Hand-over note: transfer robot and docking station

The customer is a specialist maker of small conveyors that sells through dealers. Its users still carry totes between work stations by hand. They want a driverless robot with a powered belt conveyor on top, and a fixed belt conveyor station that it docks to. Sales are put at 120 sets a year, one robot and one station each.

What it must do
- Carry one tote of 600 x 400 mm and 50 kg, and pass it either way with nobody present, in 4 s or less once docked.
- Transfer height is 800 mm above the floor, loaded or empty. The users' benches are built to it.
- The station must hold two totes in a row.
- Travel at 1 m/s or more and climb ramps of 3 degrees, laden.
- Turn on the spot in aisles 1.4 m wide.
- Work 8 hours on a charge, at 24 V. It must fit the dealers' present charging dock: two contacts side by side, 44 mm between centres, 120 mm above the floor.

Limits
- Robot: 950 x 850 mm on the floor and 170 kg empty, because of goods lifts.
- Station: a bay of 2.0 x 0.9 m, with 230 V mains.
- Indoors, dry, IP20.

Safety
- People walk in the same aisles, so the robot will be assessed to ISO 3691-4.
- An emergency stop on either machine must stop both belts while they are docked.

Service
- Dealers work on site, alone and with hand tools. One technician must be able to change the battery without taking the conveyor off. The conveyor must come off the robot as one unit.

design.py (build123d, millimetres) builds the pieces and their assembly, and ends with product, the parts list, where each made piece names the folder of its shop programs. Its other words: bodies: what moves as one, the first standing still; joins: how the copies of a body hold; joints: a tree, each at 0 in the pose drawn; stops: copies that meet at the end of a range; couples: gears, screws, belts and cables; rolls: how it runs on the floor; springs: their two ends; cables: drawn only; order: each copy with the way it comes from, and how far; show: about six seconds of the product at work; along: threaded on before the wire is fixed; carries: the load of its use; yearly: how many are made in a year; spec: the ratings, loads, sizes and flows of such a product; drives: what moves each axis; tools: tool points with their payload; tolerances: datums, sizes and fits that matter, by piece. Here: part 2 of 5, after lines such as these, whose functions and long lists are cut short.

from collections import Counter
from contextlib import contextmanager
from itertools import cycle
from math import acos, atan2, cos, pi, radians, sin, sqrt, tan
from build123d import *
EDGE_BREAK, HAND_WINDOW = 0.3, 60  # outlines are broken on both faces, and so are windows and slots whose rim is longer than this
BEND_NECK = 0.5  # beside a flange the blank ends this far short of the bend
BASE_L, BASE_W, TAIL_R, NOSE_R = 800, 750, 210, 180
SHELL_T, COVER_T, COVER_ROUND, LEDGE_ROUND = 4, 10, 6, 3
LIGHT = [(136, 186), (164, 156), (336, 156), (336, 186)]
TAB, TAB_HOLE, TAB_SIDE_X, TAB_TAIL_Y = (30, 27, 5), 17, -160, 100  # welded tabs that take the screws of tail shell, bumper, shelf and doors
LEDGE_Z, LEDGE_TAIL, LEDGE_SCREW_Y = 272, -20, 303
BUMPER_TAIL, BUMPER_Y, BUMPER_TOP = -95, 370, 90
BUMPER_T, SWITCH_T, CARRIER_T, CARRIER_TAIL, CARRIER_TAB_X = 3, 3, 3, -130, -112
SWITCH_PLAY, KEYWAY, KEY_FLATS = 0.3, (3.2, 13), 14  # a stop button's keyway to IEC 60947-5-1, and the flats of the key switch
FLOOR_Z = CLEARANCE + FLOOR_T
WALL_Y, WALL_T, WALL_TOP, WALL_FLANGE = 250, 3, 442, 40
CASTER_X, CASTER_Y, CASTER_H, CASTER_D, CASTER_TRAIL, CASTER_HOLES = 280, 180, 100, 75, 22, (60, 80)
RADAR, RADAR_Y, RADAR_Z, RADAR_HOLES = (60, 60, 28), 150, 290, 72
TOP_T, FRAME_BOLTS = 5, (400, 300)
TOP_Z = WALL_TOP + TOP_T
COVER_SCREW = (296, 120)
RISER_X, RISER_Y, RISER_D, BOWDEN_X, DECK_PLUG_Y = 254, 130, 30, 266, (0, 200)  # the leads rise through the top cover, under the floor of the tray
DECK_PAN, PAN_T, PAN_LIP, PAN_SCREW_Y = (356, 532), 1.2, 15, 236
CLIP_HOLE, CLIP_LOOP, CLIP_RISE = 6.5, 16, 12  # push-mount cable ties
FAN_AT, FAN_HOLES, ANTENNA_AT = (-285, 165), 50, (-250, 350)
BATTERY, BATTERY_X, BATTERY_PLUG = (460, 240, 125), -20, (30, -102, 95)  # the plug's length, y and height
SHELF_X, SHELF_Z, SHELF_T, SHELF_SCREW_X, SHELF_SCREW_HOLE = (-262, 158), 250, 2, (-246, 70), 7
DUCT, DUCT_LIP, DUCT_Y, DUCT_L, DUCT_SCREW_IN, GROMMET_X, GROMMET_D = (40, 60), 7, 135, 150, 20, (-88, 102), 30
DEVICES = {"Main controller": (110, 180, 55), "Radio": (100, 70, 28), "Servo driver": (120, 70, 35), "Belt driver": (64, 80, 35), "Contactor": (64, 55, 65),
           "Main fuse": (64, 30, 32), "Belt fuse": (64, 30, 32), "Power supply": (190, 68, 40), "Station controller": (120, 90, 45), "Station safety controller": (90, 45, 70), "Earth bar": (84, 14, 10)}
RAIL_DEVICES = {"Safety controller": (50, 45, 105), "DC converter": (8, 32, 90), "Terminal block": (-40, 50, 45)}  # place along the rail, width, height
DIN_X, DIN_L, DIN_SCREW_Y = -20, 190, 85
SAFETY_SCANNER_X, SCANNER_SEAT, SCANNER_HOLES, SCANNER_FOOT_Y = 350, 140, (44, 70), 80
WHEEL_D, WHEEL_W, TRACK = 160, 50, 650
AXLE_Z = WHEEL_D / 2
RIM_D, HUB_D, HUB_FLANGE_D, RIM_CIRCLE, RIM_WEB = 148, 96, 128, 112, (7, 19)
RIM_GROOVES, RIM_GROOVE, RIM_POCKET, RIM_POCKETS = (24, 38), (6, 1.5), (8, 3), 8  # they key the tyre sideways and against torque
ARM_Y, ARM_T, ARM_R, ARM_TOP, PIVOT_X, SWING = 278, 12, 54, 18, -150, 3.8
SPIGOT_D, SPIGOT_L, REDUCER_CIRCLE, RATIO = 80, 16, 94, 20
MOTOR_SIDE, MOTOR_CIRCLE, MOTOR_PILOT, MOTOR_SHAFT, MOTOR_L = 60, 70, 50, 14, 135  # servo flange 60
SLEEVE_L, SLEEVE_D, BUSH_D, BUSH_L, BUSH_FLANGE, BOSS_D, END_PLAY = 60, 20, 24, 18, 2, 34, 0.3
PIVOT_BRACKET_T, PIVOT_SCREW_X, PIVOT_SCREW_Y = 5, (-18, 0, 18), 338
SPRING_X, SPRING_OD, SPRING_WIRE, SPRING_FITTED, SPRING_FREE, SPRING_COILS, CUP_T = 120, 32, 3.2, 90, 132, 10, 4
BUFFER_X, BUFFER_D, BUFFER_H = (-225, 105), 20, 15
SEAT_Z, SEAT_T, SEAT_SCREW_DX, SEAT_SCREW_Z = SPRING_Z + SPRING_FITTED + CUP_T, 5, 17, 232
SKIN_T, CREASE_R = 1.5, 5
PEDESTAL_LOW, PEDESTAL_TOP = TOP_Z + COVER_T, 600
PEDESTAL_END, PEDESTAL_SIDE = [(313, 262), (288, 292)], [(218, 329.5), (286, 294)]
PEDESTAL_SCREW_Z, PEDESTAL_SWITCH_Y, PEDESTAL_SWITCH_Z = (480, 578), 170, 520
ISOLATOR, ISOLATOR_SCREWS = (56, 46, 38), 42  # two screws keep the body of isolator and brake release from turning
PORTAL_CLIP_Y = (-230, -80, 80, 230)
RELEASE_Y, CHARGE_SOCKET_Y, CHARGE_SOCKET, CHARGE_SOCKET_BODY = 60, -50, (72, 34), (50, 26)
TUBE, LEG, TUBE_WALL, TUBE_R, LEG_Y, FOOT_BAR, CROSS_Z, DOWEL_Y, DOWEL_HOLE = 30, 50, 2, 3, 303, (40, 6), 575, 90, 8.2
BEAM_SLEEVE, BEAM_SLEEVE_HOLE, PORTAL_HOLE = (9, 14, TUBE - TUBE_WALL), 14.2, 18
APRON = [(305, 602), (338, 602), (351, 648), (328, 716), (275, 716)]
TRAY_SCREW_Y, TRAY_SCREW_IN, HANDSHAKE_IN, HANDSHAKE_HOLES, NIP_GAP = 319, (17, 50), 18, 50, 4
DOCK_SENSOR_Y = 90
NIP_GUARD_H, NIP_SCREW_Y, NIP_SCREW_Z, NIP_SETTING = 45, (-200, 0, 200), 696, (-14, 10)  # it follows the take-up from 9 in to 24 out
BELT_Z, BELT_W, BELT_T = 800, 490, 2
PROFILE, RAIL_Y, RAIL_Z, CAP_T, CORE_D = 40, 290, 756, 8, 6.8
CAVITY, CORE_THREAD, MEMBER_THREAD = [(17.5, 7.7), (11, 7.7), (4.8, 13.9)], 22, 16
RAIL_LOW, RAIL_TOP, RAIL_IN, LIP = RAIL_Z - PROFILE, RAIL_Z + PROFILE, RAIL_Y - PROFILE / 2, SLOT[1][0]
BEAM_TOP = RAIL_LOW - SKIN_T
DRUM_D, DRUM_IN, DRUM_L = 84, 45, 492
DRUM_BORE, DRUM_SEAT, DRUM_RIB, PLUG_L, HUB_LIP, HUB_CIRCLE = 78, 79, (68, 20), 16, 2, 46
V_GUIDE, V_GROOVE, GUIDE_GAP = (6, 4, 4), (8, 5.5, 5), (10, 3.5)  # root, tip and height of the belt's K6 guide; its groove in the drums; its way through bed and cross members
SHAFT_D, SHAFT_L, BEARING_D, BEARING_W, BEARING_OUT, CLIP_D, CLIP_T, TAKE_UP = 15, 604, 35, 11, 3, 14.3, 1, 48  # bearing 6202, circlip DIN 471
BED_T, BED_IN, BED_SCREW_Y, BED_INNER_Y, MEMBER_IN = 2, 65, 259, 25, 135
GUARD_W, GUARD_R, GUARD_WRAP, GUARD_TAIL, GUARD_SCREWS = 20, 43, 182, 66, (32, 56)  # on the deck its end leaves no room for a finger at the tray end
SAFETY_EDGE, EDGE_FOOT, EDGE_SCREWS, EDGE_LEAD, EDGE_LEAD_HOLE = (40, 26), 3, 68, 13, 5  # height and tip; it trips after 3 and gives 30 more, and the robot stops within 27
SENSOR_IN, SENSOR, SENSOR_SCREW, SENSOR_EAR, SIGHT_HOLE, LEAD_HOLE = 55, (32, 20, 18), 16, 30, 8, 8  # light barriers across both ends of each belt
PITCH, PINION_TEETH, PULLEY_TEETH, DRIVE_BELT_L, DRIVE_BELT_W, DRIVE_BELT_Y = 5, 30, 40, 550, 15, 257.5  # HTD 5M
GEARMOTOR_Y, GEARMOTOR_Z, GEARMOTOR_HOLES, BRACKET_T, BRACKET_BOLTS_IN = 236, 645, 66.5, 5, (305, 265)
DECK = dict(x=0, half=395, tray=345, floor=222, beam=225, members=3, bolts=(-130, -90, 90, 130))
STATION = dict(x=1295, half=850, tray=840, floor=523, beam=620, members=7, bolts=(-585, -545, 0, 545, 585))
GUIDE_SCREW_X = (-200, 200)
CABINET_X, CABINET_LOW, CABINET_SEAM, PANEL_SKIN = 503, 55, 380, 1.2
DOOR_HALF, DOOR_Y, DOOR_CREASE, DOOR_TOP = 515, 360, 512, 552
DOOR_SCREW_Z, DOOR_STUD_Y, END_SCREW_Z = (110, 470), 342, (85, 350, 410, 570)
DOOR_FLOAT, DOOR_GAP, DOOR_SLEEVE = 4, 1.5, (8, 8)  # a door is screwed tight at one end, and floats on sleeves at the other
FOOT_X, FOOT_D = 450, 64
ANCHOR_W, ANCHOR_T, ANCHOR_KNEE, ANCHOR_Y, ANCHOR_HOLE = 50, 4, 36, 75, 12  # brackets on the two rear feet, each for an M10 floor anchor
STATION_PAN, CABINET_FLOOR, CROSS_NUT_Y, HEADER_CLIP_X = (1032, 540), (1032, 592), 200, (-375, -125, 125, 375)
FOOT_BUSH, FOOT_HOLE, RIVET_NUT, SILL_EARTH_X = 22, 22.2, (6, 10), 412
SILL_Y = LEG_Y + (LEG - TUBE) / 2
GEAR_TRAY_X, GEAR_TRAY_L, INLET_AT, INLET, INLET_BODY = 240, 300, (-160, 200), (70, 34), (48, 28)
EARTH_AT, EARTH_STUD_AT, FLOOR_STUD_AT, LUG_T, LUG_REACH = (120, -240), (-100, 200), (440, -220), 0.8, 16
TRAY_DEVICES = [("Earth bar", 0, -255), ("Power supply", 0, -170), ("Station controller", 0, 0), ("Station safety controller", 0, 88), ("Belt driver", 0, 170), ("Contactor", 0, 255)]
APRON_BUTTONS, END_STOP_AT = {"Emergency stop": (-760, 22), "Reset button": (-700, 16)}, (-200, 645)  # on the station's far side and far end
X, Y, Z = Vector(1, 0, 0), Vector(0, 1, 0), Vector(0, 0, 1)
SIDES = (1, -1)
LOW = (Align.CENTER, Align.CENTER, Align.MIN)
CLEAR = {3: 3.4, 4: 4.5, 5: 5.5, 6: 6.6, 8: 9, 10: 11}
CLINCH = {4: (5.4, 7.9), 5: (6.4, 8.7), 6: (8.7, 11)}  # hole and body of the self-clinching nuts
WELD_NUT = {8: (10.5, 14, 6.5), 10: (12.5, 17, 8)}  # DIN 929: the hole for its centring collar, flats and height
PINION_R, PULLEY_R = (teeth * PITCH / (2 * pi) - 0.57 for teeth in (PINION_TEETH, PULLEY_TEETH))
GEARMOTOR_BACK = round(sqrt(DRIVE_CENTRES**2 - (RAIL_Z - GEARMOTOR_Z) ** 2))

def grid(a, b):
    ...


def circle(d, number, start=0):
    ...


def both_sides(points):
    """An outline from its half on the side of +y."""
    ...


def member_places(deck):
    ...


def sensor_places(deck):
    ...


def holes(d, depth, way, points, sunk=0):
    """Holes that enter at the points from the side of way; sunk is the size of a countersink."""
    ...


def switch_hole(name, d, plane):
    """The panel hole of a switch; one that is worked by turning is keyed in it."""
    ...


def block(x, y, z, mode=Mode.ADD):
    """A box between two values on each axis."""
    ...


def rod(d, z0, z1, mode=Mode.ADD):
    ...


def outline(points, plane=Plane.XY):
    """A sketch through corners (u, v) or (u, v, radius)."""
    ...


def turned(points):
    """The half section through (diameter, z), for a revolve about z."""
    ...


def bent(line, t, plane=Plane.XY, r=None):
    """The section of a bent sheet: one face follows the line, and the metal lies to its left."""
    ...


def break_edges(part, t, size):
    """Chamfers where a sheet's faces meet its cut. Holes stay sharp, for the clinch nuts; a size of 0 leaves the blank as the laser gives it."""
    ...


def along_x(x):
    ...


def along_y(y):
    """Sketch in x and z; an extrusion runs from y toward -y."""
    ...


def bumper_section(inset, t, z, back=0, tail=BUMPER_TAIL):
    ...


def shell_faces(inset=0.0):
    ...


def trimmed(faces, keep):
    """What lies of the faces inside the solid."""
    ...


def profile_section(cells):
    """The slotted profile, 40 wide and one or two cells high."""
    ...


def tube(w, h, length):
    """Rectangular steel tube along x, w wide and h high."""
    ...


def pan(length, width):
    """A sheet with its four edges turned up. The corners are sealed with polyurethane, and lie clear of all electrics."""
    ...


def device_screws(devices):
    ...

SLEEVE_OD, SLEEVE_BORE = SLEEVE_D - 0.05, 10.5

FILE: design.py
def make_pivot_sleeve():
    with BuildPart() as part:
        revolve(turned([(SLEEVE_BORE, 0), (SLEEVE_OD - 1, 0), (SLEEVE_OD, 0.5), (SLEEVE_OD, SLEEVE_L - 0.5), (SLEEVE_OD - 1, SLEEVE_L), (SLEEVE_BORE, SLEEVE_L)]))
    return part.part


def make_pivot_bracket():
    face, rise = WALL_Y + WALL_T + SLEEVE_L, AXLE_Z - FLOOR_Z
    with BuildPart() as part:
        extrude(bent([(0, rise - 10), (0, 0), (PIVOT_SCREW_Y + 11 - face, 0)], PIVOT_BRACKET_T, Plane.YZ), 28, both=True)
        extrude(outline([(-28, rise - 10), (28, rise - 10), (28, rise + 18, 20), (-28, rise + 18, 20)], Plane.XZ), -PIVOT_BRACKET_T)
        holes(CLEAR[10], PIVOT_BRACKET_T, -Y, [(0, 0, rise)])
        with BuildSketch():
            with Locations(*[(x, PIVOT_SCREW_Y - face) for x in PIVOT_SCREW_X]):
                SlotCenterToCenter(2, CLEAR[5], rotation=90)
        extrude(amount=PIVOT_BRACKET_T, mode=Mode.SUBTRACT)
    return part.part


def make_spring_bracket():
    face, h = WALL_Y + WALL_T, LEDGE_Z - SEAT_Z
    with BuildPart() as part:
        extrude(bent([(LEDGE_SCREW_Y + 10 - face, h), (0, h), (0, 0), (ARM_Y + 20 - face, 0)], SEAT_T, Plane.YZ), 28, both=True)
        holes(5, SEAT_T, -Z, [(0, ARM_Y - face, 0)])
        holes(5, SEAT_T, Z, [(0, LEDGE_SCREW_Y - face, h)])
        holes(CLEAR[6], SEAT_T, -Y, [(s * SEAT_SCREW_DX, 0, SEAT_SCREW_Z - SEAT_Z) for s in SIDES])
    return part.part


CUP_H, CUP_FLOOR, CUP_BORE = 22, 5, 12
CUP_PROFILE = [(SPRING_OD + 2, 0), (SPRING_OD + 2, CUP_T), (24, CUP_T), (24, CUP_H - 4), (20, CUP_H)]


def make_spring_cup():
    with BuildPart() as part:
        revolve(turned([(CLEAR[5], 0), *CUP_PROFILE, (CUP_BORE, CUP_H), (CUP_BORE, CUP_FLOOR), (CLEAR[5], CUP_FLOOR)]))
    return part.part


def make_suspension_spring():
    with BuildPart() as part:
        rod(SPRING_OD, 0, SPRING_FITTED)
        rod(SPRING_OD - 2 * SPRING_WIRE, 0, SPRING_FITTED, Mode.SUBTRACT)
    return part.part


RIM_PILOT, RIM_RECESS = HUB_D + 0.05, RIM_D - 10


def rim_pockets():
    return [Vector(x, y, sum(RIM_WEB) / 2) for x, y in circle(RIM_D, RIM_POCKETS, 180 / RIM_POCKETS)]


def make_rim():
    width, floor = RIM_GROOVE[0], RIM_D - 2 * RIM_GROOVE[1]
    grooves = [p for z in RIM_GROOVES for p in ((RIM_D, z), (floor, z), (floor, z + width), (RIM_D, z + width))]
    with BuildPart() as part:
        revolve(turned([(RIM_RECESS, 0), (RIM_D, 0), *grooves, (RIM_D, WHEEL_W), (RIM_RECESS, WHEEL_W), (RIM_RECESS, RIM_WEB[1]), (RIM_PILOT, RIM_WEB[1]), (RIM_PILOT, RIM_WEB[0] + 1), (RIM_PILOT + 2, RIM_WEB[0]),
                        (RIM_RECESS, RIM_WEB[0])]))
        holes(CLEAR[5], RIM_WEB[1] - RIM_WEB[0], Z, [(x, y, RIM_WEB[1]) for x, y in circle(RIM_CIRCLE, 8)])
        for p in rim_pockets():
            holes(*RIM_POCKET, (p.X, p.Y, 0), [p])
    return part.part


def make_tyre():
    rim = make_rim()
    with BuildPart() as part:
        revolve(turned([(RIM_RECESS + 2, 0), (WHEEL_D, 0, 4), (WHEEL_D, WHEEL_W, 4), (RIM_RECESS + 2, WHEEL_W)]))
        add(rim, mode=Mode.SUBTRACT)
    return part.part


# ---------------------------------------------------------------- Pedestal


FOOT_BAR_TOP = TOP_Z + FOOT_BAR[1]
PEDESTAL_LEG_L, STATION_LEG_L, CROSS_L = BEAM_TOP - TUBE - FOOT_BAR_TOP, BEAM_TOP - TUBE - CABINET_LOW, 2 * LEG_Y - LEG


def make_foot_bar():
    with BuildPart() as part:
        Box(FOOT_BAR[0], 2 * LEG_Y + LEG, FOOT_BAR[1], align=LOW)
        holes(CLEAR[10], FOOT_BAR[1], -Z, [(0, s * FRAME_BOLTS[1] / 2, 0) for s in SIDES])
        holes(DOWEL_HOLE, FOOT_BAR[1], -Z, [(0, s * DOWEL_Y, 0) for s in SIDES])
    return part.part


def make_pedestal_leg():
    with BuildPart() as part:
        add(tube(LEG, TUBE, PEDESTAL_LEG_L))
        holes(RIVET_NUT[0], TUBE_WALL, Y, [(z - FOOT_BAR_TOP - PEDESTAL_LEG_L / 2, LEG / 2, 0) for z in PEDESTAL_SCREW_Z])
    return part.part


def make_cross_tube():  # its rivet nuts hold the station's pan, or its floor
    with BuildPart() as part:
        add(tube(TUBE, TUBE, CROSS_L))
        holes(RIVET_NUT[0], TUBE_WALL, Z, [(s * CROSS_NUT_Y, 0, TUBE / 2) for s in SIDES])
    return part.part


def make_portal_tube():  # the pedestal's screws and their driver pass through it, and it carries the deck's leads
    with BuildPart() as part:
        add(tube(TUBE, TUBE, CROSS_L))
        holes(PORTAL_HOLE, TUBE, Z, [(s * FRAME_BOLTS[1] / 2, 0, TUBE / 2) for s in SIDES])
        holes(CLIP_HOLE, TUBE, Z, [(y, 0, TUBE / 2) for y in (*DECK_PLUG_Y, -DECK_PLUG_Y[1])])
        holes(CLIP_HOLE, TUBE, Y, [(y, TUBE / 2, 0) for y in PORTAL_CLIP_Y])
    return part.part


STAY_L = PEDESTAL_END[0][0] - SKIN_T - 0.5 - (FRAME_BOLTS[0] + TUBE) / 2


def make_panel_stay():  # it backs the pedestal's end against a blow
    return tube(TUBE, TUBE, STAY_L)


def beam(deck):
    with BuildPart() as part:
        add(tube(TUBE, TUBE, 2 * deck["beam"]))
        holes(CLEAR[8], TUBE_WALL, Z, [(x, 0, TUBE / 2) for x in deck["bolts"]])
        holes(BEAM_SLEEVE_HOLE, TUBE_WALL, -Z, [(x, 0, -TUBE / 2) for x in deck["bolts"]], sunk=BEAM_SLEEVE_HOLE + TUBE_WALL)  # weld chamfer, dressed flush
    return part.part


def make_beam_sleeve():
    bore, d, length = BEAM_SLEEVE
    with BuildPart() as part:
        rod(d, 0, length)
        rod(bore, 0, length, Mode.SUBTRACT)
    return part.part


def make_pedestal_beam():
    return beam(DECK)


def make_pedestal_side(edge=EDGE_BREAK):
    (x0, y0), (x1, y1) = PEDESTAL_SIDE
    with BuildPart() as part:
        extrude(bent([(x1, y1), (x0, y0), (-x0, y0), (-x1, y1)], SKIN_T, Plane.XY.offset(PEDESTAL_LOW + 0.5)), PEDESTAL_TOP - PEDESTAL_LOW - 0.5)
        holes(CLEAR[4], SKIN_T, Y, [(s * FRAME_BOLTS[0] / 2, y0, z) for s in SIDES for z in PEDESTAL_SCREW_Z])
        break_edges(part, SKIN_T, edge)
    return part.part


def make_pedestal_tail(edge=EDGE_BREAK):
    x, knee = PEDESTAL_END[0][0], PEDESTAL_LOW + 2 * SKIN_T + BEND_NECK
    with BuildPart() as part:
        extrude(bent(both_sides(PEDESTAL_END), SKIN_T, Plane.XY.offset(knee)), PEDESTAL_TOP - knee)
        extrude(bent([(x - 28, PEDESTAL_LOW), (x, PEDESTAL_LOW), (x, knee + 5)], SKIN_T, Plane.XZ), PEDESTAL_END[0][1] - 12, both=True)
        holes(CLEAR[5], SKIN_T, -Z, [(COVER_SCREW[0], s * COVER_SCREW[1], PEDESTAL_LOW) for s in SIDES])
        break_edges(part, SKIN_T, edge)
    return part.part


def on_nose(y):
    return Plane((PEDESTAL_END[0][0], y, PEDESTAL_SWITCH_Z), Y, X)


def lever_screws():
    return [on_nose(y + s * ISOLATOR_SCREWS / 2).origin for y in (RELEASE_Y, -PEDESTAL_SWITCH_Y) for s in SIDES]


def make_pedestal_nose(edge=EDGE_BREAK):
    with BuildPart() as part:
        add(make_pedestal_tail(edge))
        # Second stop button, brake release, battery isolator and charging socket
        for name, y in (("Emergency stop", PEDESTAL_SWITCH_Y), ("Brake release", RELEASE_Y), ("Isolator", -PEDESTAL_SWITCH_Y)):
            extrude(switch_hole(name, 22, on_nose(y)), -SKIN_T, mode=Mode.SUBTRACT)
        holes(CLEAR[4], SKIN_T, X, lever_screws())
        with BuildSketch(along_x(PEDESTAL_END[0][0])):
            with Locations((CHARGE_SOCKET_Y, PEDESTAL_SWITCH_Z)):
                Rectangle(CHARGE_SOCKET_BODY[0] + 0.6, CHARGE_SOCKET_BODY[1] + 0.6)
                with GridLocations(CHARGE_SOCKET[0] - 9, 0, 2, 1):
                    Circle(CLEAR[3] / 2)
        extrude(amount=-SKIN_T, mode=Mode.SUBTRACT)
    return part.part


# ---------------------------------------------------------------- Conveyors


def apron(deck, edge):
    half, (_, (y, low), (wide, crease), *_) = deck["tray"] - SKIN_T - 0.2, APRON
    rise = atan2(crease - low, wide - y)
    knee = Vector(y, low) + Vector(cos(rise), sin(rise)) * (2 * SKIN_T * tan(rise / 2) + BEND_NECK)
    with BuildPart() as part:
        extrude(bent([(knee.X, knee.Y), *APRON[2:]], SKIN_T, Plane.YZ, CREASE_R), half, both=True)
        for s in SIDES:
            extrude(bent([*APRON[:2], (y + 10 * cos(rise), low + 10 * sin(rise))], SKIN_T, along_x(s * deck["floor"])), s * (half - 2 - deck["floor"]))
        holes(CLEAR[8], SKIN_T, Z, [(x, RAIL_Y, RAIL_LOW) for x in deck["bolts"]])
        holes(CLINCH[4][0], SKIN_T, -Z, [(s * (deck["tray"] - x), TRAY_SCREW_Y, low) for s in SIDES for x in tray_screws(deck)])
        break_edges(part, SKIN_T, edge)
    return part.part


def tray_screws(deck):
    return TRAY_SCREW_IN if deck is DECK else (TRAY_SCREW_IN[0], deck["tray"] - deck["floor"] - 20)


def make_deck_apron(edge=EDGE_BREAK):
    return apron(DECK, edge)


def make_station_apron(edge=EDGE_BREAK):
    return apron(STATION, edge)


def on_apron(x):
    """The middle of the apron's upper facet."""
    (y0, z0), (y1, z1) = APRON[2:4]
    return Plane((x, (y0 + y1) / 2, (z0 + z1) / 2), X, (0, z1 - z0, y0 - y1))


def make_station_switch_apron(edge=EDGE_BREAK):
    with BuildPart() as part:
        add(make_station_apron(edge))
        for name, (x, d) in APRON_BUTTONS.items():
            extrude(switch_hole(name, d, on_apron(x)), -SKIN_T, mode=Mode.SUBTRACT)
    return part.part


def tray_end(deck, units, edge):
    """units: where handshake unit and dock sensor hang under its floor."""
    _, (y, low), crease, (top_y, top), _ = APRON
    x, bottom = deck["tray"], low - SKIN_T
    # On the deck the upper edge lies under the belt's lower run, too close for a finger. It stands behind the drum's axis, and leaves room for the toothed belt.
    rim, notch = RAIL_Z - DRUM_D / 2 - BELT_T - NIP_GAP, RAIL_IN - 1 if deck is DECK else BELT_W / 2 + 3
    with BuildPart() as part:
        extrude(bent([(deck["floor"], bottom), (x, bottom), (x, low + 6)], SKIN_T, Plane.XZ), y, both=True)
        half = [(y, low + SKIN_T + BEND_NECK), (*crease, 3), (top_y, top - 0.5, 3), (notch, top - 0.5), (notch, rim)]
        extrude(outline(half + [(-p[0], *p[1:]) for p in reversed(half)], along_x(x)), -SKIN_T)
        holes(CLEAR[4], SKIN_T, -Z, [(x - d, s * TRAY_SCREW_Y, bottom) for d in tray_screws(deck) for s in SIDES])
        for across in units:
            holes(CLEAR[3], SKIN_T, -Z, [(x - HANDSHAKE_IN, across + s * HANDSHAKE_HOLES / 2, bottom) for s in SIDES])
            holes(10, SKIN_T, -Z, [(x - HANDSHAKE_IN, across, bottom)])
        if deck is STATION:
            holes(CLINCH[4][0], SKIN_T, X, [(x, across, NIP_SCREW_Z) for across in NIP_SCREW_Y])
        break_edges(part, SKIN_T, edge)
    return part.part


def make_deck_tray_end(edge=EDGE_BREAK):
    return tray_end(DECK, [0], edge)


def make_station_tray_end(edge=EDGE_BREAK):
    return tray_end(STATION, [0, -DOCK_SENSOR_Y], edge)


def make_station_switch_end(edge=EDGE_BREAK):
    with BuildPart() as part:
        add(tray_end(STATION, [], edge))
        extrude(switch_hole("Emergency stop", 22, Plane((STATION["tray"], *END_STOP_AT), Y, X)), -SKIN_T, mode=Mode.SUBTRACT)
    return part.part


def make_nip_guard(edge=EDGE_BREAK):
    """It lies on the station's tray end, about its middle screw, and is set to NIP_GAP from the belt once that is tight."""
    ahead, (down, up) = STATION["tray"] - STATION["half"] + DRUM_IN, NIP_SETTING
    top = round(RAIL_Z - sqrt((DRUM_D / 2 + BELT_T + NIP_GAP) ** 2 - ahead**2)) - NIP_SCREW_Z
    with BuildPart() as part:
        with BuildSketch():
            with Locations((0, top - NIP_GUARD_H / 2)):
                RectangleRounded(BELT_W + 4, NIP_GUARD_H, 2)
            with Locations(*[(across, -(down + up) / 2) for across in NIP_SCREW_Y]):
                SlotCenterToCenter(up - down, CLEAR[4], rotation=90, mode=Mode.SUBTRACT)
        extrude(amount=SKIN_T)
        break_edges(part, SKIN_T, edge)
    return part.part


def rail(deck):
    """Its inner face looks toward -y."""
    half = deck["half"] - CAP_T
    with BuildPart() as part:
        extrude(profile_section(2), half, both=True)
        for s in SIDES:
            holes(8, CORE_THREAD, X * s, [(s * half, 0, v * PROFILE / 2) for v in SIDES])
        # Slots for the drum shafts, key holes for the cross members' screws and a hole for the sensors' leads
        with BuildSketch(along_y(-PROFILE / 2)):
            with GridLocations(2 * half, 0, 2, 1):
                SlotOverall(2 * TAKE_UP + 2 * CAVITY[0][1], 2 * CAVITY[0][1])
        extrude(amount=-5, mode=Mode.SUBTRACT)
        holes(CLEAR[6], PROFILE, Y, [(x, PROFILE / 2, PROFILE / 2) for x in member_places(deck)])
        holes(LEAD_HOLE, PROFILE, Y, [(0, PROFILE / 2, -PROFILE / 2)])
    return part.part


def make_deck_rail():
    return rail(DECK)


def make_station_rail():
    return rail(STATION)


def make_side_guide():
    half = DECK["half"] - CAP_T
    with BuildPart() as part:
        extrude(profile_section(1), half, both=True)
        for s in SIDES:
            holes(8, CORE_THREAD, X * s, [(s * half, 0, 0)])
        holes(CLEAR[6], PROFILE, Z, [(x, 0, PROFILE / 2) for x in GUIDE_SCREW_X])
        holes(SIGHT_HOLE, PROFILE, Y, [(x, PROFILE / 2, 0) for x in sensor_places(DECK)])
    return part.part


def make_cross_member():
    with BuildPart() as part:
        extrude(profile_section(1), RAIL_IN, both=True)
        for s in SIDES:
            holes(8, MEMBER_THREAD, X * s, [(s * RAIL_IN, 0, 0)])
        block((-GUIDE_GAP[0] / 2, GUIDE_GAP[0] / 2), (-PROFILE, PROFILE), (PROFILE / 2 - GUIDE_GAP[1], PROFILE), Mode.SUBTRACT)
    return part.part


def make_rail_end_plate():
    with BuildPart() as part:
        with BuildSketch():
            RectangleRounded(2 * PROFILE, PROFILE, 3)
        extrude(amount=CAP_T)
        holes(CLEAR[8], CAP_T, Z, [(s * PROFILE / 2, 0, CAP_T) for s in SIDES], sunk=18)
        holes(CLEAR[6], CAP_T, Z, [(0, 0, CAP_T)], sunk=13.5)
    return part.part


def make_edge_plate():  # the end plate that carries a safety edge, and passes its lead into the rail's inner slot
    with BuildPart() as part:
        add(make_rail_end_plate())
        holes(4, CAP_T, Z, [(s * EDGE_SCREWS / 2, 0, CAP_T) for s in SIDES])
        holes(EDGE_LEAD_HOLE, CAP_T, Z, [(-PROFILE / 2, s * EDGE_LEAD, CAP_T) for s in SIDES])
    return part.part


def make_guide_cap():
    with BuildPart() as part:
        with BuildSketch():
            RectangleRounded(PROFILE, PROFILE, 3)
        extrude(amount=CAP_T)
        holes(CLEAR[8], CAP_T, Z, [(0, 0, CAP_T)], sunk=18)
    return part.part


def bed_screws(deck):
    members = member_places(deck)
    return [(x, BED_SCREW_Y) for x in members] + [(x, BED_INNER_Y) for x in members[::2]]


def guard_screws(deck):
    return [(s * (deck["half"] - DRUM_IN - back), BED_SCREW_Y) for s in SIDES for back in GUARD_SCREWS]


def bed(deck, edge):
    """One half, from the belt's guide to the rail. Beside the belt it lies one belt's thickness under the load."""
    inner, outer = GUIDE_GAP[0] / 2, RAIL_IN - 1
    with BuildPart() as part:
        with BuildSketch():
            with Locations((0, (inner + outer) / 2)):
                RectangleRounded(2 * (deck["half"] - BED_IN), outer - inner, 3)
        extrude(amount=BED_T)
        holes(CLEAR[6], BED_T, Z, [(x, y, BED_T) for x, y in bed_screws(deck) + guard_screws(deck)], sunk=9)
        break_edges(part, BED_T, edge)
    return part.part


def make_deck_bed(edge=EDGE_BREAK):
    return bed(DECK, edge)


def make_station_bed(edge=EDGE_BREAK):
    return bed(STATION, edge)


def make_drum_guard():
    """About the drum's axis. It is screwed under the bed, and closes the gap beside the belt round the drum."""
    top, far = RAIL_TOP - RAIL_Z, 2 * GUARD_R
    with BuildPart() as part:
        with BuildSketch(Plane.XZ):
            with Locations((0, top - GUARD_R)):
                Circle(GUARD_R)
                Circle(GUARD_R - BED_T, mode=Mode.SUBTRACT)
                Polygon((0, 0), (far * tan(radians(180 - GUARD_WRAP)), -far), (far, -far), (far, far), (0, far), align=None, mode=Mode.INTERSECT)
        extrude(amount=GUARD_W / 2, both=True)
        block((-GUARD_TAIL, 0), (-GUARD_W / 2, GUARD_W / 2), (top - BED_T, top))
        holes(CLINCH[4][0], BED_T, Z, [(-back, 0, top) for back in GUARD_SCREWS])
    return part.part


DRUM_PROFILE = [(DRUM_D - 1, DRUM_L / 2), (DRUM_D, DRUM_L / 2 - 0.5), (DRUM_D, V_GROOVE[0] / 2), (DRUM_D - 2 * V_GROOVE[2], V_GROOVE[1] / 2)]
DRUM_INSIDE = [(DRUM_SEAT + 1, DRUM_L / 2), (DRUM_SEAT, DRUM_L / 2 - 0.5), (DRUM_SEAT, DRUM_L / 2 - PLUG_L - 2), (DRUM_BORE, DRUM_L / 2 - PLUG_L - 3), (DRUM_BORE, DRUM_RIB[1] / 2 + 5), (DRUM_RIB[0], DRUM_RIB[1] / 2)]


def make_drum_tube():  # a rib is left inside, under the groove for the belt's guide
    half = DRUM_PROFILE[::-1] + DRUM_INSIDE
    with BuildPart() as part:
        revolve(turned(half + [(d, -z) for d, z in reversed(half)]))
    return part.part


HUB_FIT = DRUM_SEAT + 0.09  # js7 in the tube's H7 seat; the press fit drives the drum
HUB_OUTSIDE = [(DRUM_SEAT - 2, -PLUG_L), (HUB_FIT, 2 - PLUG_L), (HUB_FIT, 0), (DRUM_D - 2, 0), (DRUM_D - 2, HUB_LIP)]
HUB_FLOOR, BEARING_SEAT = HUB_LIP + BEARING_OUT - BEARING_W, BEARING_D - 0.01
HUB_INSIDE = [(BEARING_D + 1, HUB_LIP), (BEARING_SEAT, HUB_LIP - 0.5), (BEARING_SEAT, HUB_FLOOR), (30, HUB_FLOOR), (30, -PLUG_L)]


def make_drum_hub():
    with BuildPart() as part:
        revolve(turned(HUB_OUTSIDE + HUB_INSIDE))
    return part.part


def make_drive_hub():
    with BuildPart() as part:
        add(make_drum_hub())
        holes(4, PLUG_L + HUB_LIP, Z, [(x, y, HUB_LIP) for x, y in circle(HUB_CIRCLE, 3)])
    return part.part


BEARING_Y = DRUM_L / 2 + HUB_FLOOR
SHAFT_BAR, SHAFT_SHOULDER = 28, BEARING_Y - 0.3  # the stout middle keeps the bearings square under the belt's pull
SHAFT_STEP = [(SHAFT_BAR, SHAFT_SHOULDER - 6), (19, SHAFT_SHOULDER - 3), (19, SHAFT_SHOULDER), (SHAFT_D, SHAFT_SHOULDER)]
GROOVE = (BEARING_Y + BEARING_W + 0.3, BEARING_Y + BEARING_W + 0.3 + CLIP_T + 0.1)


def make_drum_shaft():
    end = [*SHAFT_STEP, (SHAFT_D, GROOVE[0]), (CLIP_D, GROOVE[0]), (CLIP_D, GROOVE[1]), (SHAFT_D, GROOVE[1]),
           (SHAFT_D, SHAFT_L / 2 - 1), (SHAFT_D - 2, SHAFT_L / 2), (0, SHAFT_L / 2)]
    with BuildPart() as part:
        revolve(turned([(d, -z) for d, z in reversed(end)] + end))
        holes(6, SHAFT_D, X, [(SHAFT_D / 2, 0, s * RAIL_Y) for s in SIDES])
    return part.part


def make_motor_bracket():
    """About the gearmotor's axis; the flange's slots set the tension of the toothed belt."""
    top, face = BEAM_TOP - TUBE - GEARMOTOR_Z, GEARMOTOR_Y + BRACKET_T
    bolts = [DRUM_IN + GEARMOTOR_BACK - d for d in BRACKET_BOLTS_IN]
    tail, relief, knee = bolts[0] - 17, bolts[1] + 17, top - 2 * BRACKET_T
    with BuildPart() as part:
        extrude(outline([(tail, knee), (tail, 0, 10), (-45, -42, 10), (43, -42, 6), (43, 43, 6), (relief + 7, 43, 4), (relief + 7, knee - 7, 3), (relief, knee - 7, 3), (relief, knee)], along_y(face)), BRACKET_T)
        extrude(bent([(RAIL_Y + 15, top), (GEARMOTOR_Y, top), (GEARMOTOR_Y, knee - 2)], BRACKET_T, along_x(tail)), relief - tail)
        with BuildSketch(Plane.XY.offset(top)):
            with Locations(*[(x, RAIL_Y) for x in bolts]):
                SlotCenterToCenter(8, CLEAR[8])
        extrude(amount=-BRACKET_T, mode=Mode.SUBTRACT)
        holes(34.4, BRACKET_T, Y, [(0, face, 0)])
        holes(CLEAR[5], BRACKET_T, Y, [(x, face, z) for x, z in grid(GEARMOTOR_HOLES, GEARMOTOR_HOLES)])
    return part.part


# ---------------------------------------------------------------- Station cabinet


SILL_L, HEADER_Z = 2 * CABINET_X - TUBE, DOOR_TOP + DOOR_GAP + LEG / 2
GEAR_TRAY_SCREWS = grid(GEAR_TRAY_L - 60, 2 * SILL_Y)


def make_station_leg():
    with BuildPart() as part:
        add(tube(LEG, TUBE, STATION_LEG_L))
        chamfer(part.faces().sort_by(Axis.X)[0].edges(), EDGE_BREAK)
        holes(RIVET_NUT[0], TUBE_WALL, Z, [(z - CABINET_LOW - STATION_LEG_L / 2, 0, TUBE / 2) for z in END_SCREW_Z])
    return part.part


def make_station_beam():
    return beam(STATION)

def make_sill():
    with BuildPart() as part:
        add(tube(TUBE, TUBE, SILL_L))
        holes(FOOT_HOLE, TUBE, Z, [(s * FOOT_X, 0, TUBE / 2) for s in SIDES])
        holes(RIVET_NUT[0], TUBE_WALL, Z, [(GEAR_TRAY_X + x, 0, TUBE / 2) for x, _ in GEAR_TRAY_SCREWS[::2]] + [(SILL_EARTH_X, 0, TUBE / 2)])
    return part.part


def make_header():
    with BuildPart() as part:
        add(tube(TUBE, LEG, SILL_L))
        holes(CLIP_HOLE, TUBE_WALL, -Y, [(x, -TUBE / 2, 0) for x in HEADER_CLIP_X])
    return part.part


def cross_screws(z):
    return [(x, y, z) for x, y in grid(2 * CABINET_X, 2 * CROSS_NUT_Y)]


def make_station_pan():  # it roofs the cabinet under the belt
    with BuildPart() as part:
        add(pan(*STATION_PAN))
        holes(CLEAR[5], PAN_T, -Z, cross_screws(0))
    return part.part


def make_cabinet_floor(edge=EDGE_BREAK):
    """It is screwed under the cross tubes, and its lips stand between the sills."""
    x, y = (v / 2 for v in CABINET_FLOOR)
    with BuildPart() as part:
        extrude(bent([(-y, 20), (-y, 0), (y, 0), (y, 20)], PAN_T, Plane.YZ), SILL_L / 2 - 3, both=True)
        block((-x, x), (3 * PAN_T - y, y - 3 * PAN_T), (0, PAN_T))
        holes(CLEAR[5], PAN_T, -Z, cross_screws(0))
        holes(4, PAN_T, -Z, [(*FLOOR_STUD_AT, 0)])  # earth stud
        break_edges(part, PAN_T, edge)
    return part.part


def make_floor_bracket():
    """About the foot's stem: a nut draws it onto the foot's shoulder, and its toe takes the floor anchor."""
    with BuildPart() as part:
        extrude(bent([(-18, FOOT_STEM[0]), (ANCHOR_KNEE, FOOT_STEM[0]), (ANCHOR_KNEE, 0), (ANCHOR_Y + 20, 0)], ANCHOR_T, Plane.YZ), ANCHOR_W / 2, both=True)
        holes(17, ANCHOR_T, -Z, [(0, 0, FOOT_STEM[0])])
        holes(ANCHOR_HOLE, ANCHOR_T, -Z, [(0, ANCHOR_Y, 0)])
    return part.part


def make_foot_bush():
    with BuildPart() as part:
        rod(FOOT_BUSH, 0, TUBE)
        holes(16, TUBE, Z, [(0, 0, TUBE)])
    return part.part


def door_screws(x, s=1):
    return [(x, s * (LEG_Y + LEG / 2 + TAB_HOLE), z) for z in DOOR_SCREW_Z]


def make_door(edge=EDGE_BREAK):
    t, back, low = SKIN_T, LEG_Y + LEG / 2 + 2, CABINET_LOW - DOOR_GAP - SKIN_T
    slope = atan2(DOOR_Y - back, DOOR_TOP - DOOR_CREASE)
    knee = Vector(back, DOOR_TOP) + Vector(sin(slope), -cos(slope)) * ((CREASE_R + t) * tan((pi / 2 - slope) / 2) + BEND_NECK)
    with BuildPart() as part:
        extrude(bent([(SILL_Y - 12, low), (DOOR_Y, low), (DOOR_Y, DOOR_CREASE), (back, DOOR_TOP), (SILL_Y - 12, DOOR_TOP)], t, Plane.YZ, CREASE_R), DOOR_HALF - 2 * t - 1, both=True)
        # Only tongues reach under sill and header
        inward = Vector(-cos(slope), -sin(slope))
        lip = [knee - inward * 8, knee + inward * 3, Vector(SILL_Y - 20, DOOR_TOP - 6), Vector(SILL_Y - 20, DOOR_TOP + 6)]
        for s in SIDES:
            block((s * (FOOT_X - 35), s * DOOR_HALF), (0, back + 3), (0, CABINET_LOW), Mode.SUBTRACT)
            extrude(outline([(p.X, p.Y) for p in lip], along_x(s * (FOOT_X - 35))), s * DOOR_HALF, mode=Mode.SUBTRACT)
        extrude(bent([(DOOR_HALF, back - 1), (DOOR_HALF, DOOR_Y), (-DOOR_HALF, DOOR_Y), (-DOOR_HALF, back - 1)], t, Plane.XY.offset(low + CREASE_R + 2 * t)), DOOR_CREASE - low - CREASE_R - 4 * t)
        for s in SIDES:
            extrude(outline([(back - 1, DOOR_CREASE - 2 * t), (DOOR_Y - 5, DOOR_CREASE - 2 * t), (DOOR_Y - 5, DOOR_CREASE + 4), (back - 1, DOOR_TOP - 2)], along_x(s * DOOR_HALF)), -s * t)
            holes(CLEAR[6] if s > 0 else DOOR_SLEEVE[0] + 2, t, X * s, door_screws(s * DOOR_HALF))
        holes(4, t, -Z, [(0, DOOR_STUD_Y, low)])  # earth stud
        break_edges(part, SKIN_T, edge)
    return part.part


def end_panel(plain, seam, screws, edge):
    """It runs from its plain edge to the seam, where it is folded in between the legs."""
    t, y, way = PANEL_SKIN, LEG_Y + LEG / 2, 1 if seam > plain else -1
    fold = [(t, seam - way * 8), (t, seam), (-18, seam)]
    with BuildPart() as part:
        block((0, t), (-y, y), (plain, seam - way * (2 * t + BEND_NECK)))
        extrude(bent(fold[::way], t, Plane.XZ), CROSS_L / 2 - 2, both=True)
        holes(CLEAR[4], t, X, [(t, s * LEG_Y, z) for s in SIDES for z in screws])
        break_edges(part, PANEL_SKIN, edge)
    return part.part


def make_upper_end_panel(edge=EDGE_BREAK):
    return end_panel(PEDESTAL_TOP, CABINET_SEAM + 0.5, END_SCREW_Z[2:], edge)


def make_lower_end_panel(edge=EDGE_BREAK):
    return end_panel(CABINET_LOW, CABINET_SEAM - 0.5, END_SCREW_Z[:2], edge)


def make_inlet_panel(edge=EDGE_BREAK):
    with BuildPart() as part:
        add(make_lower_end_panel(edge))
        with BuildSketch(Plane.YZ):
            with Locations(INLET_AT):
                Rectangle(INLET_BODY[0] + 0.6, INLET_BODY[1] + 0.6)
                with GridLocations(INLET[0] - 9, 0, 2, 1):
                    Circle(CLEAR[3] / 2)
            with Locations(EARTH_STUD_AT):
                Circle(2)
        extrude(amount=PANEL_SKIN, mode=Mode.SUBTRACT)
    return part.part


def make_gear_tray():
    x = GEAR_TRAY_L / 2
    with BuildPart() as part:
        extrude(bent([(-x, 20), (-x, 0), (x, 0), (x, 20)], SHELF_T, Plane.XZ), SILL_Y + 12, both=True)
        holes(CLINCH[4][0], SHELF_T, -Z, device_screws(TRAY_DEVICES) + [EARTH_AT])
        holes(CLEAR[4], SHELF_T, -Z, GEAR_TRAY_SCREWS)
    return part.part


# ---------------------------------------------------------------- Bought pieces


KEY = {3: 2, 4: 2.5, 5: 3, 6: 4, 8: 5, 10: 8}
FLATS, NUT_M8, WASHER_T = {8: 13, 10: 16, 16: 24}, 6.8, 1.6


def prism(flats, z0, z1, mode=Mode.ADD):
    """A hexagon along z."""
    extrude(outline(circle(flats / cos(pi / 6), 6), Plane.XY.offset(z0)), z1 - z0, mode=mode)


def make_screw(standard, d, length):
    dome = {4: (7.6, 2.2), 5: (9.5, 2.75), 6: (10.5, 3.3), 8: (14, 4.4), 3: (5.6, 2.4)}.get(d)
    cap = {4: 7, 5: 8.5, 6: 10, 8: 13, 10: 16}.get(d)
    head = {"ISO4762": lambda: [(d, 0), (cap, 0), (cap, 0.9 * d), (cap - 0.2 * d, d), (0, d)],
            "ISO7380": lambda: [(d, 0), (dome[0], 0), (dome[0], 0.15 * dome[1]), (0.8 * dome[0], 0.6 * dome[1]), (0.45 * dome[0], dome[1]), (0, dome[1])],
            "ISO7045": lambda: [(d, 0), (dome[0], 0), (dome[0], 1.1), (3.2, dome[1]), (0, dome[1])],
            "ISO10642": lambda: [(d, -0.62 * d), (2.24 * d, 0), (0, 0)]}.get(standard, lambda: [(d, 0), (0, 0)])()
    with BuildPart() as part:
        revolve(turned([(0, -length), (d - 1, -length), (d, 0.5 - length), *head]))
        if standard == "ISO4017":
            prism(FLATS[d], 0, 0.64 * d)
        else:
            prism(KEY[d] * (0.8 if standard == "ISO4026" else 1), head[-1][1] - 0.4 * d, head[-1][1], Mode.SUBTRACT)
    return part.part


def make_nut(d, flats, height, collar=0):
    with BuildPart() as part:
        prism(flats, 0, height)
        if collar:
            rod(flats - 2, height, height + collar)
        rod(d, 0, height + collar, Mode.SUBTRACT)
    return part.part


def make_weld_nut(d):
    hole, flats, height = WELD_NUT[d]
    with BuildPart() as part:
        prism(flats, 0, height)
        rod(hole - 0.1, -1, 0)
        rod(d, -1, height, Mode.SUBTRACT)
    return part.part


def make_ring(inside, outside, z0, z1):
    with BuildPart() as part:
        rod(outside, z0, z1)
        if inside:
            rod(inside, z0, z1, Mode.SUBTRACT)
    return part.part


def make_clinch_nut(d):
    with BuildPart() as part:
        rod(CLINCH[d][1], 0, 4 if d == 6 else 2)
        rod(CLINCH[d][0], -0.9, 0)
        rod(d, -1, 4, Mode.SUBTRACT)
    return part.part


def make_circlip():
    with BuildPart() as part:
        add(make_ring(CLIP_D, 18.5, 0, CLIP_T))
        block((7.4, 11), (-4, 4), (0, CLIP_T))
        block((0, 12), (-0.7, 0.7), (0, CLIP_T), Mode.SUBTRACT)
    return part.part


def make_slot_nut(d):
    """z = 0 is the face of the profile."""
    half = [(4, -2.3), (4, -LIP), (6.8, -LIP), (6.8, -7.5), (4.6, -10.3)] if d < 8 else [(6.8, -LIP), (6.8, -8), (5.4, -11)]
    with BuildPart() as part:
        extrude(outline(half + [(-y, z) for y, z in reversed(half)], Plane.YZ), 10, both=True)
        rod(d, -12, 0, Mode.SUBTRACT)
    return part.part


def make_pivot_bush():
    with BuildPart() as part:
        revolve(turned([(SLEEVE_D, BUSH_FLANGE), (28, BUSH_FLANGE), (28, 0), (BUSH_D, 0), (BUSH_D, -BUSH_L), (SLEEVE_D, -BUSH_L)]))
    return part.part


def make_buffer():
    with BuildPart() as part:
        rod(BUFFER_D, 0, BUFFER_H)
        rod(6, 0, 8, Mode.SUBTRACT)
    return part.part


def make_antenna():
    with BuildPart() as part:
        rod(46, 0, 16)
        rod(16, -14, 0)
    return part.part


def make_caster_plate():
    with BuildPart() as part:
        with BuildSketch(Plane.XY.offset(CASTER_H)):
            RectangleRounded(CASTER_HOLES[0] + 20, CASTER_HOLES[1] + 20, 10)
            with GridLocations(*CASTER_HOLES, 2, 2):
                Circle(CLEAR[8] / 2, mode=Mode.SUBTRACT)
        extrude(amount=-5)
        revolve(turned([(0, CASTER_H - 5), (60, CASTER_H - 5), (60, CASTER_H - 10), (16, CASTER_H - 10), (16, CASTER_H - 14), (26, CASTER_H - 14), (26, CASTER_H - 17), (0, CASTER_H - 17)]))
    return part.part


def make_caster_fork():
    top = CASTER_H - 10.1
    with BuildPart() as part:
        rod(60, top - 10, top)
        extrude(outline([(22, top - 10), (-28, top - 10), (-CASTER_TRAIL - 16, CASTER_D / 2 - 14, 12), (-CASTER_TRAIL + 12, CASTER_D / 2 - 14, 12)], Plane.XZ), 6, both=True)
        revolve(turned([(0, top), (16.1, top), (16.1, top - 3.8), (26.1, top - 3.8), (26.1, top - 7), (0, top - 7)]), mode=Mode.SUBTRACT)
        with Locations(Plane((-CASTER_TRAIL, 0, CASTER_D / 2), z_dir=Y)):
            Cylinder(6, 54)
            with Locations((0, 0, 27.6), (0, 0, -27.6)):
                Cylinder(10, 2)
    return part.part


def make_caster_wheel():
    with BuildPart() as part:
        revolve(turned([(12.1, 6.1), (CASTER_D, 6.1, 4), (CASTER_D, 26.5, 4), (12.1, 26.5)]))
    return part.part


# The reducer's z = 0 is the arm's outer face.
WHEEL_START = (TRACK - WHEEL_W) / 2 - ARM_Y - ARM_T / 2
REDUCER_FLANGE, SPINDLE_D, SPINDLE_L, SUN_D = 10, 70, 50, 26


def make_reducer_housing():
    with BuildPart() as part:
        revolve(turned([(MOTOR_PILOT + 0.04, -SPIGOT_L), (SPIGOT_D - 0.04, -SPIGOT_L), (SPIGOT_D - 0.04, 0), (2 * ARM_R - 4, 0), (2 * ARM_R - 4, REDUCER_FLANGE), (SPINDLE_D, REDUCER_FLANGE),
                        (SPINDLE_D, SPINDLE_L - 8), (SPINDLE_D + 8, SPINDLE_L - 8), (SPINDLE_D + 8, SPINDLE_L), (SUN_D, SPINDLE_L), (SUN_D, 30), (SUN_D + 8, 30), (SUN_D + 8, 22), (SUN_D, 22),
                        (SUN_D, 4 - SPIGOT_L), (MOTOR_PILOT + 0.04, 4 - SPIGOT_L)]))
        holes(4, 12, -Z, [(x, y, -SPIGOT_L) for x, y in circle(MOTOR_CIRCLE, 4, 45)])
        holes(5, REDUCER_FLANGE, -Z, [(x, y, 0) for x, y in circle(REDUCER_CIRCLE, 6)])
    return part.part


def make_reducer_hub():
    start, seat, end = REDUCER_FLANGE + 1, WHEEL_START + RIM_WEB[0], WHEEL_START + WHEEL_W + 2
    with BuildPart() as part:
        revolve(turned([(SPINDLE_D + 0.1, start), (HUB_FLANGE_D, start), (HUB_FLANGE_D, seat), (HUB_D, seat), (HUB_D, end - 2), (HUB_D - 4, end), (0, end), (0, SPINDLE_L + 0.1),
                        (SPINDLE_D + 8.1, SPINDLE_L + 0.1), (SPINDLE_D + 8.1, SPINDLE_L - 8.1), (SPINDLE_D + 0.1, SPINDLE_L - 8.1)]))
        holes(5, seat - start, Z, [(x, y, seat) for x, y in circle(RIM_CIRCLE, 8)])
    return part.part


def make_reducer_input():
    d = SUN_D - 0.1
    with BuildPart() as part:
        revolve(turned([(MOTOR_SHAFT, 5 - SPIGOT_L), (d, 5 - SPIGOT_L), (d, 22.1), (d + 8, 22.1), (d + 8, 29.9), (d, 29.9), (d, SPINDLE_L), (0, SPINDLE_L), (0, 16), (MOTOR_SHAFT, 16)]))
        block((-2.5, 2.5), (0, 9.3), (5 - SPIGOT_L, 16), Mode.SUBTRACT)
    return part.part


def shaft_seat(d):
    return turned([(0, 4), (d + 0.1, 4), (d + 0.1, -9.9), (d + 8.1, -9.9), (d + 8.1, -18.1), (0, -18.1)])


def make_servo_motor():
    """Flange, stator, brake and encoder, one behind the other."""
    with BuildPart() as part:
        with BuildSketch():
            RectangleRounded(MOTOR_SIDE, MOTOR_SIDE, 5)
        extrude(amount=-7)
        for z0, z1, side in ((7, 72, MOTOR_SIDE), (72, 74, MOTOR_SIDE - 3), (74, 108, MOTOR_SIDE), (108, MOTOR_L, MOTOR_SIDE - 4)):
            with BuildSketch(Plane.XY.offset(-z0)):
                Rectangle(side, side)
                with GridLocations(MOTOR_SIDE, MOTOR_SIDE, 2, 2):
                    RectangleRounded(21, 21, 4, mode=Mode.SUBTRACT)
            extrude(amount=z0 - z1)
        rod(MOTOR_PILOT, 0, 3)
        for z in (-60, -120):
            block((-12, 12), (20, MOTOR_SIDE / 2 + 12), (z - 9, z + 9))
        block((-5, 5), (20, MOTOR_SIDE / 2 + 12), (-96, -86))  # the brake's release lever
        holes(CLEAR[4], 7, Z, [(x, y, 0) for x, y in circle(MOTOR_CIRCLE, 4, 45)])
        revolve(shaft_seat(MOTOR_SHAFT), mode=Mode.SUBTRACT)
    return part.part


def make_servo_shaft():
    with BuildPart() as part:
        rod(MOTOR_SHAFT, -10, 30)
        rod(MOTOR_SHAFT + 8, -18, -10)
        block((-2.5, 2.5), (0, 9), (8, 28))
    return part.part


def make_gearmotor():
    with BuildPart() as part:
        with BuildSketch():
            RectangleRounded(80, 80, 7)
        extrude(amount=-58)
        revolve(turned([(0, -58), (78, -58), (78, -118), (64, -118), (64, -160, 4), (0, -160)]))
        rod(34.3, 0, 3)
        block((-50, -30), (-12, 12), (-110, -85))
        holes(5, 14, Z, [(x, y, 0) for x, y in grid(GEARMOTOR_HOLES, GEARMOTOR_HOLES)])
        revolve(shaft_seat(SHAFT_D), mode=Mode.SUBTRACT)
    return part.part


KEY_TOP = SHAFT_D / 2 + 2  # parallel key 5 x 5, DIN 6885


def make_gearmotor_shaft():
    with BuildPart() as part:
        rod(SHAFT_D, -10, 31)
        rod(SHAFT_D + 8, -18, -10)
        block((-2.5, 2.5), (0, KEY_TOP), (5, 30))
    return part.part


def toothed_wheel(r, teeth):
    """A flanged HTD wheel about the middle of its belt."""
    half = DRIVE_BELT_W / 2 + 0.5
    with BuildPart() as part:
        with BuildSketch():
            Circle(r)
            with PolarLocations(r - 0.5, teeth):
                Circle(1.6, mode=Mode.SUBTRACT)
        extrude(amount=half, both=True)
        rod(2 * r + 5, half, half + 1)
        rod(2 * r + 5, -half - 1, -half)
    return part.part


PINION_SCREW_Z = -12


def make_pinion():
    with BuildPart() as part:
        add(toothed_wheel(PINION_R, PINION_TEETH))
        rod(30, PINION_SCREW_Z - 4, 0)
        rod(SHAFT_D + 0.02, -20, 20, Mode.SUBTRACT)
        block((-2.51, 2.51), (0, KEY_TOP + 0.3), (-20, 20), Mode.SUBTRACT)
        holes(4, 9, Y, [(0, 15, PINION_SCREW_Z)])
    return part.part


PULLEY_FACE, PULLEY_SEAT = DRUM_L / 2 + HUB_LIP - DRIVE_BELT_Y, 2.5


def make_drum_pulley():
    with BuildPart() as part:
        add(toothed_wheel(PULLEY_R, PULLEY_TEETH))
        rod(56, PULLEY_FACE, 0)
        rod(26, -20, 20, Mode.SUBTRACT)
        rod(BEARING_D + 0.04, PULLEY_FACE, PULLEY_FACE + BEARING_OUT + 0.1, Mode.SUBTRACT)
        holes(CLEAR[4], 30, Z, [(x, y, 10) for x, y in circle(HUB_CIRCLE, 3)])
        holes(8, 10 - PULLEY_SEAT, Z, [(x, y, 10) for x, y in circle(HUB_CIRCLE, 3)])
    return part.part


def make_drive_belt():
    """About the drum's axis."""
    motor = Vector(-GEARMOTOR_BACK, GEARMOTOR_Z - RAIL_Z)
    line, spread = atan2(motor.Y, motor.X), acos((PULLEY_R - PINION_R) / motor.length)
    normals = [Vector(cos(line + s * spread), sin(line + s * spread)) for s in SIDES]
    with BuildPart() as part:
        with BuildSketch(Plane.XZ):
            for grow, mode in ((1.8, Mode.ADD), (0, Mode.SUBTRACT)):
                big, small, way = PULLEY_R + grow, PINION_R + grow, motor.normalized()
                with BuildLine():
                    ThreePointArc(normals[0] * big, -way * big, normals[1] * big)
                    ThreePointArc(motor + normals[0] * small, motor + way * small, motor + normals[1] * small)
                    for n in normals:
                        Line(n * big, motor + n * small)
                make_face(mode=mode)
        extrude(amount=DRIVE_BELT_W / 2, both=True)
    return part.part


def make_belt(deck):
    with BuildPart() as part:
        with BuildSketch(Plane.XZ):
            SlotCenterToCenter(2 * (deck["half"] - DRUM_IN), DRUM_D + 2 * BELT_T)
            SlotCenterToCenter(2 * (deck["half"] - DRUM_IN), DRUM_D, mode=Mode.SUBTRACT)
        extrude(amount=BELT_W / 2, both=True)
        (root, tip, height), x, r = V_GUIDE, deck["half"] - DRUM_IN, DRUM_D / 2
        for s in SIDES:
            guide = outline([(-root / 2, s * r), (root / 2, s * r), (tip / 2, s * (r - height)), (-tip / 2, s * (r - height))], along_x(s * x))
            extrude(guide, 2 * x, dir=-X * s)
            revolve(guide, Axis((s * x, 0, 0), Y), 180)
    return part.part


def make_battery():
    with BuildPart() as part:
        Box(*BATTERY, align=LOW)
        fillet(part.edges().group_by(Axis.Z)[-1] + part.edges().filter_by(Axis.X).group_by(Axis.Z)[0], 5)
        reach, y, z = BATTERY_PLUG
        block((-BATTERY[0] / 2 - reach, 0), (y - 16, y + 16), (z - 12, z + 12))
        block((-BATTERY[0] / 2 - reach, 0), (-y - 8, -y + 8), (20, 110))
        block((-BATTERY[0] / 2 - reach + 8, -BATTERY[0] / 2), (-y - 8, -y + 8), (28, 102), Mode.SUBTRACT)
    return part.part


def make_device(name):
    """A case with two mounting ears, a row of plugs and ribs."""
    l, w, h = DEVICES[name]
    with BuildPart() as part:
        Box(l, w, h, align=LOW)
        block((-l / 2 - 12, l / 2 + 12), (-12, 12), (0, 2))
        holes(CLEAR[4], 2, Z, [(s * (l / 2 + 6), 0, 2) for s in SIDES])
        block((-l / 2 + 6, l / 2 - 6), (-5, 5), (h, h + 8))
        if w > 60:
            with Locations(*[(0, s * y, h) for s in SIDES for y in range(14, w // 2 - 2, 9)]):
                Box(l, 4, 8, mode=Mode.SUBTRACT)
    return part.part


def make_device_rail():
    half = [(12.5, 1), (12.5, 7.5), (17.5, 7.5), (17.5, 6.5), (13.5, 6.5), (13.5, 0)]  # top-hat rail 35 x 7.5
    with BuildPart() as part:
        extrude(outline(half + [(-x, z) for x, z in reversed(half)], Plane.XZ), DIN_L / 2, both=True)
        holes(CLEAR[4], 1, Z, [(0, s * DIN_SCREW_Y, 1) for s in SIDES])
    return part.part


def make_rail_device(name):
    _, w, h = RAIL_DEVICES[name]
    half = [(17.5, 7.5), (17.5, 6.5), (17, 6.5), (18, 4), (45, 4), (45, 0.6 * h), (28, 0.6 * h), (28, h)]
    with BuildPart() as part:
        extrude(outline(half + [(-x, z) for x, z in reversed(half)], Plane.XZ), w / 2, both=True)
    return part.part


def make_duct(length):
    """Open at the top between two lips that keep the leads in; its side slots are left off."""
    (w, h), t = DUCT, 1.5
    half = [(w / 2, 0), (w / 2, h), (w / 2 - DUCT_LIP, h), (w / 2 - DUCT_LIP, h - t), (w / 2 - t, h - t), (w / 2 - t, 2)]
    with BuildPart() as part:
        extrude(outline(half + [(-y, z) for y, z in reversed(half)], Plane.YZ), length / 2, both=True)
        holes(CLEAR[4], 2, Z, [(s * (length / 2 - DUCT_SCREW_IN), 0, 2) for s in SIDES])
    return part.part


def make_cable_clip():
    """A tie on a split, barbed foot for sheet up to 3; the leads run along x."""
    with BuildPart() as part:
        revolve(turned([(0, 0), (CLIP_HOLE - 0.2, 0), (CLIP_HOLE - 0.2, -3.1), (CLIP_HOLE + 0.8, -3.1), (CLIP_HOLE - 1.5, -6.5), (0, -6.5)]))
        block((-1.8, 1.8), (-CLIP_HOLE, CLIP_HOLE), (-8, 0), Mode.SUBTRACT)
        rod(12, 0, CLIP_RISE - CLIP_LOOP / 2 - 0.5)
        with BuildSketch(Plane.YZ):
            with Locations((0, CLIP_RISE)):
                Circle(CLIP_LOOP / 2 + 1.2)
                Circle(CLIP_LOOP / 2, mode=Mode.SUBTRACT)
        extrude(amount=2.3, both=True)
    return part.part


def make_grommet():
    with BuildPart() as part:
        revolve(turned([(GROMMET_D - 6, -2), (GROMMET_D + 2, -2), (GROMMET_D + 2, 0), (GROMMET_D, 0), (GROMMET_D, 2), (GROMMET_D + 6, 2), (GROMMET_D + 6, 4), (GROMMET_D - 6, 4)]))
    return part.part


def make_safety_scanner():
    with BuildPart() as part:
        with BuildSketch():
            with Locations((-8, 0)):
                RectangleRounded(100, 106, 14)
        extrude(amount=32)
        revolve(turned([(0, 32), (72, 32), (84, 68), (84, 80, 4), (0, 80)]))
        holes(4, 9, -Z, [(x - 15, y, 0) for x, y in grid(*SCANNER_HOLES)])
    return part.part


def make_radar():
    """z = 0 is its back, and its plug points along y. Its wide fan lies level when its ears stand one above the other."""
    with BuildPart() as part:
        Box(*RADAR, align=LOW)
        fillet(part.edges().filter_by(Axis.Z), 6)
        block((-RADAR_HOLES / 2 - 6, RADAR_HOLES / 2 + 6), (-12, 12), (0, 2))
        holes(CLEAR[4], 2, Z, [(s * RADAR_HOLES / 2, 0, 2) for s in SIDES])
        with Locations(Plane((0, RADAR[1] / 2, RADAR[2] / 2), z_dir=Y)):
            Cylinder(6, 10, align=LOW)
    return part.part


FAN_T = 25


def fan_frame():
    with BuildPart() as part:
        with BuildSketch():
            RectangleRounded(60, 60, 4)
            with GridLocations(FAN_HOLES, FAN_HOLES, 2, 2):
                Circle(CLEAR[4] / 2, mode=Mode.SUBTRACT)
        extrude(amount=FAN_T)
    return part.part


def make_fan():
    with BuildPart() as part:
        add(fan_frame())
        rod(56, 0, FAN_T, Mode.SUBTRACT)
        rod(26, 0, FAN_T)
        for z in (0, FAN_T - 2):
            with BuildSketch(Plane.XY.offset(z)):
                for r, mode in ((24, Mode.ADD), (22.5, Mode.SUBTRACT), (19, Mode.ADD), (17.5, Mode.SUBTRACT)):
                    Circle(r, mode=mode)
                with PolarLocations(20, 4):
                    Rectangle(18, 3)
            extrude(amount=2)
    return part.part


def make_sounder():
    with BuildPart() as part:
        add(fan_frame())
        revolve(turned([(0, FAN_T - 10), (18, FAN_T - 10), (52, FAN_T), (0, FAN_T)]), mode=Mode.SUBTRACT)
    return part.part


def make_light_strip():
    with BuildPart() as keep:
        block((LIGHT[0][0] - 8, LIGHT[2][0] + 6), (0, BASE_W), (LIGHT[1][1] - 6, LIGHT[0][1] + 6))
    skin = trimmed(shell_faces(SHELL_T), keep.part)
    with BuildPart() as part:
        thicken(skin, -5)
    return part.part


def make_bumper_switch():
    with BuildPart() as part:
        extrude(bumper_section(BUMPER_T, SWITCH_T, FLOOR_Z + 6), BUMPER_TOP - FLOOR_Z - 12)
    return part.part


def make_safety_edge():
    """A rubber profile on its aluminium foot, as long as the rail is high."""
    (h, tip), half = SAFETY_EDGE, PROFILE / 2
    with BuildPart() as part:
        extrude(outline([(-half, 0), (half, 0), (half, 8), (tip / 2, h, 10), (-tip / 2, h, 10), (-half, 8)], Plane.YZ), PROFILE, both=True)
        for d, depth in ((CLEAR[4], h), (8.4, h - EDGE_FOOT)):
            holes(d, depth, Z, [(s * EDGE_SCREWS / 2, 0, h) for s in SIDES])
    return part.part


BARREL_L, PLUG_H = 30, 42


def make_button(d, head):
    """A panel switch on its threaded barrel; head is its outline in front of the panel."""
    with BuildPart() as part:
        revolve(turned([(0, -BARREL_L), (d - 3, -BARREL_L), (d - 3, -14), (d, -14), (d, 0), *head]))
    return part.part


def make_push_button(d):
    return make_button(d, [(d + 4, 0), (d + 4, 4), (d - 1, 6), (d - 1, 9, 2), (0, 9)])


def make_emergency_stop():
    with BuildPart() as part:
        add(make_button(22, [(29, 0), (29, 8), (20, 10), (20, 18), (34, 20), (34, 30, 6), (0, 30)]))
        block((0.1 - KEYWAY[0] / 2, KEYWAY[0] / 2 - 0.1), (0, KEYWAY[1] - 0.3), (-1.2, 0))
    return part.part
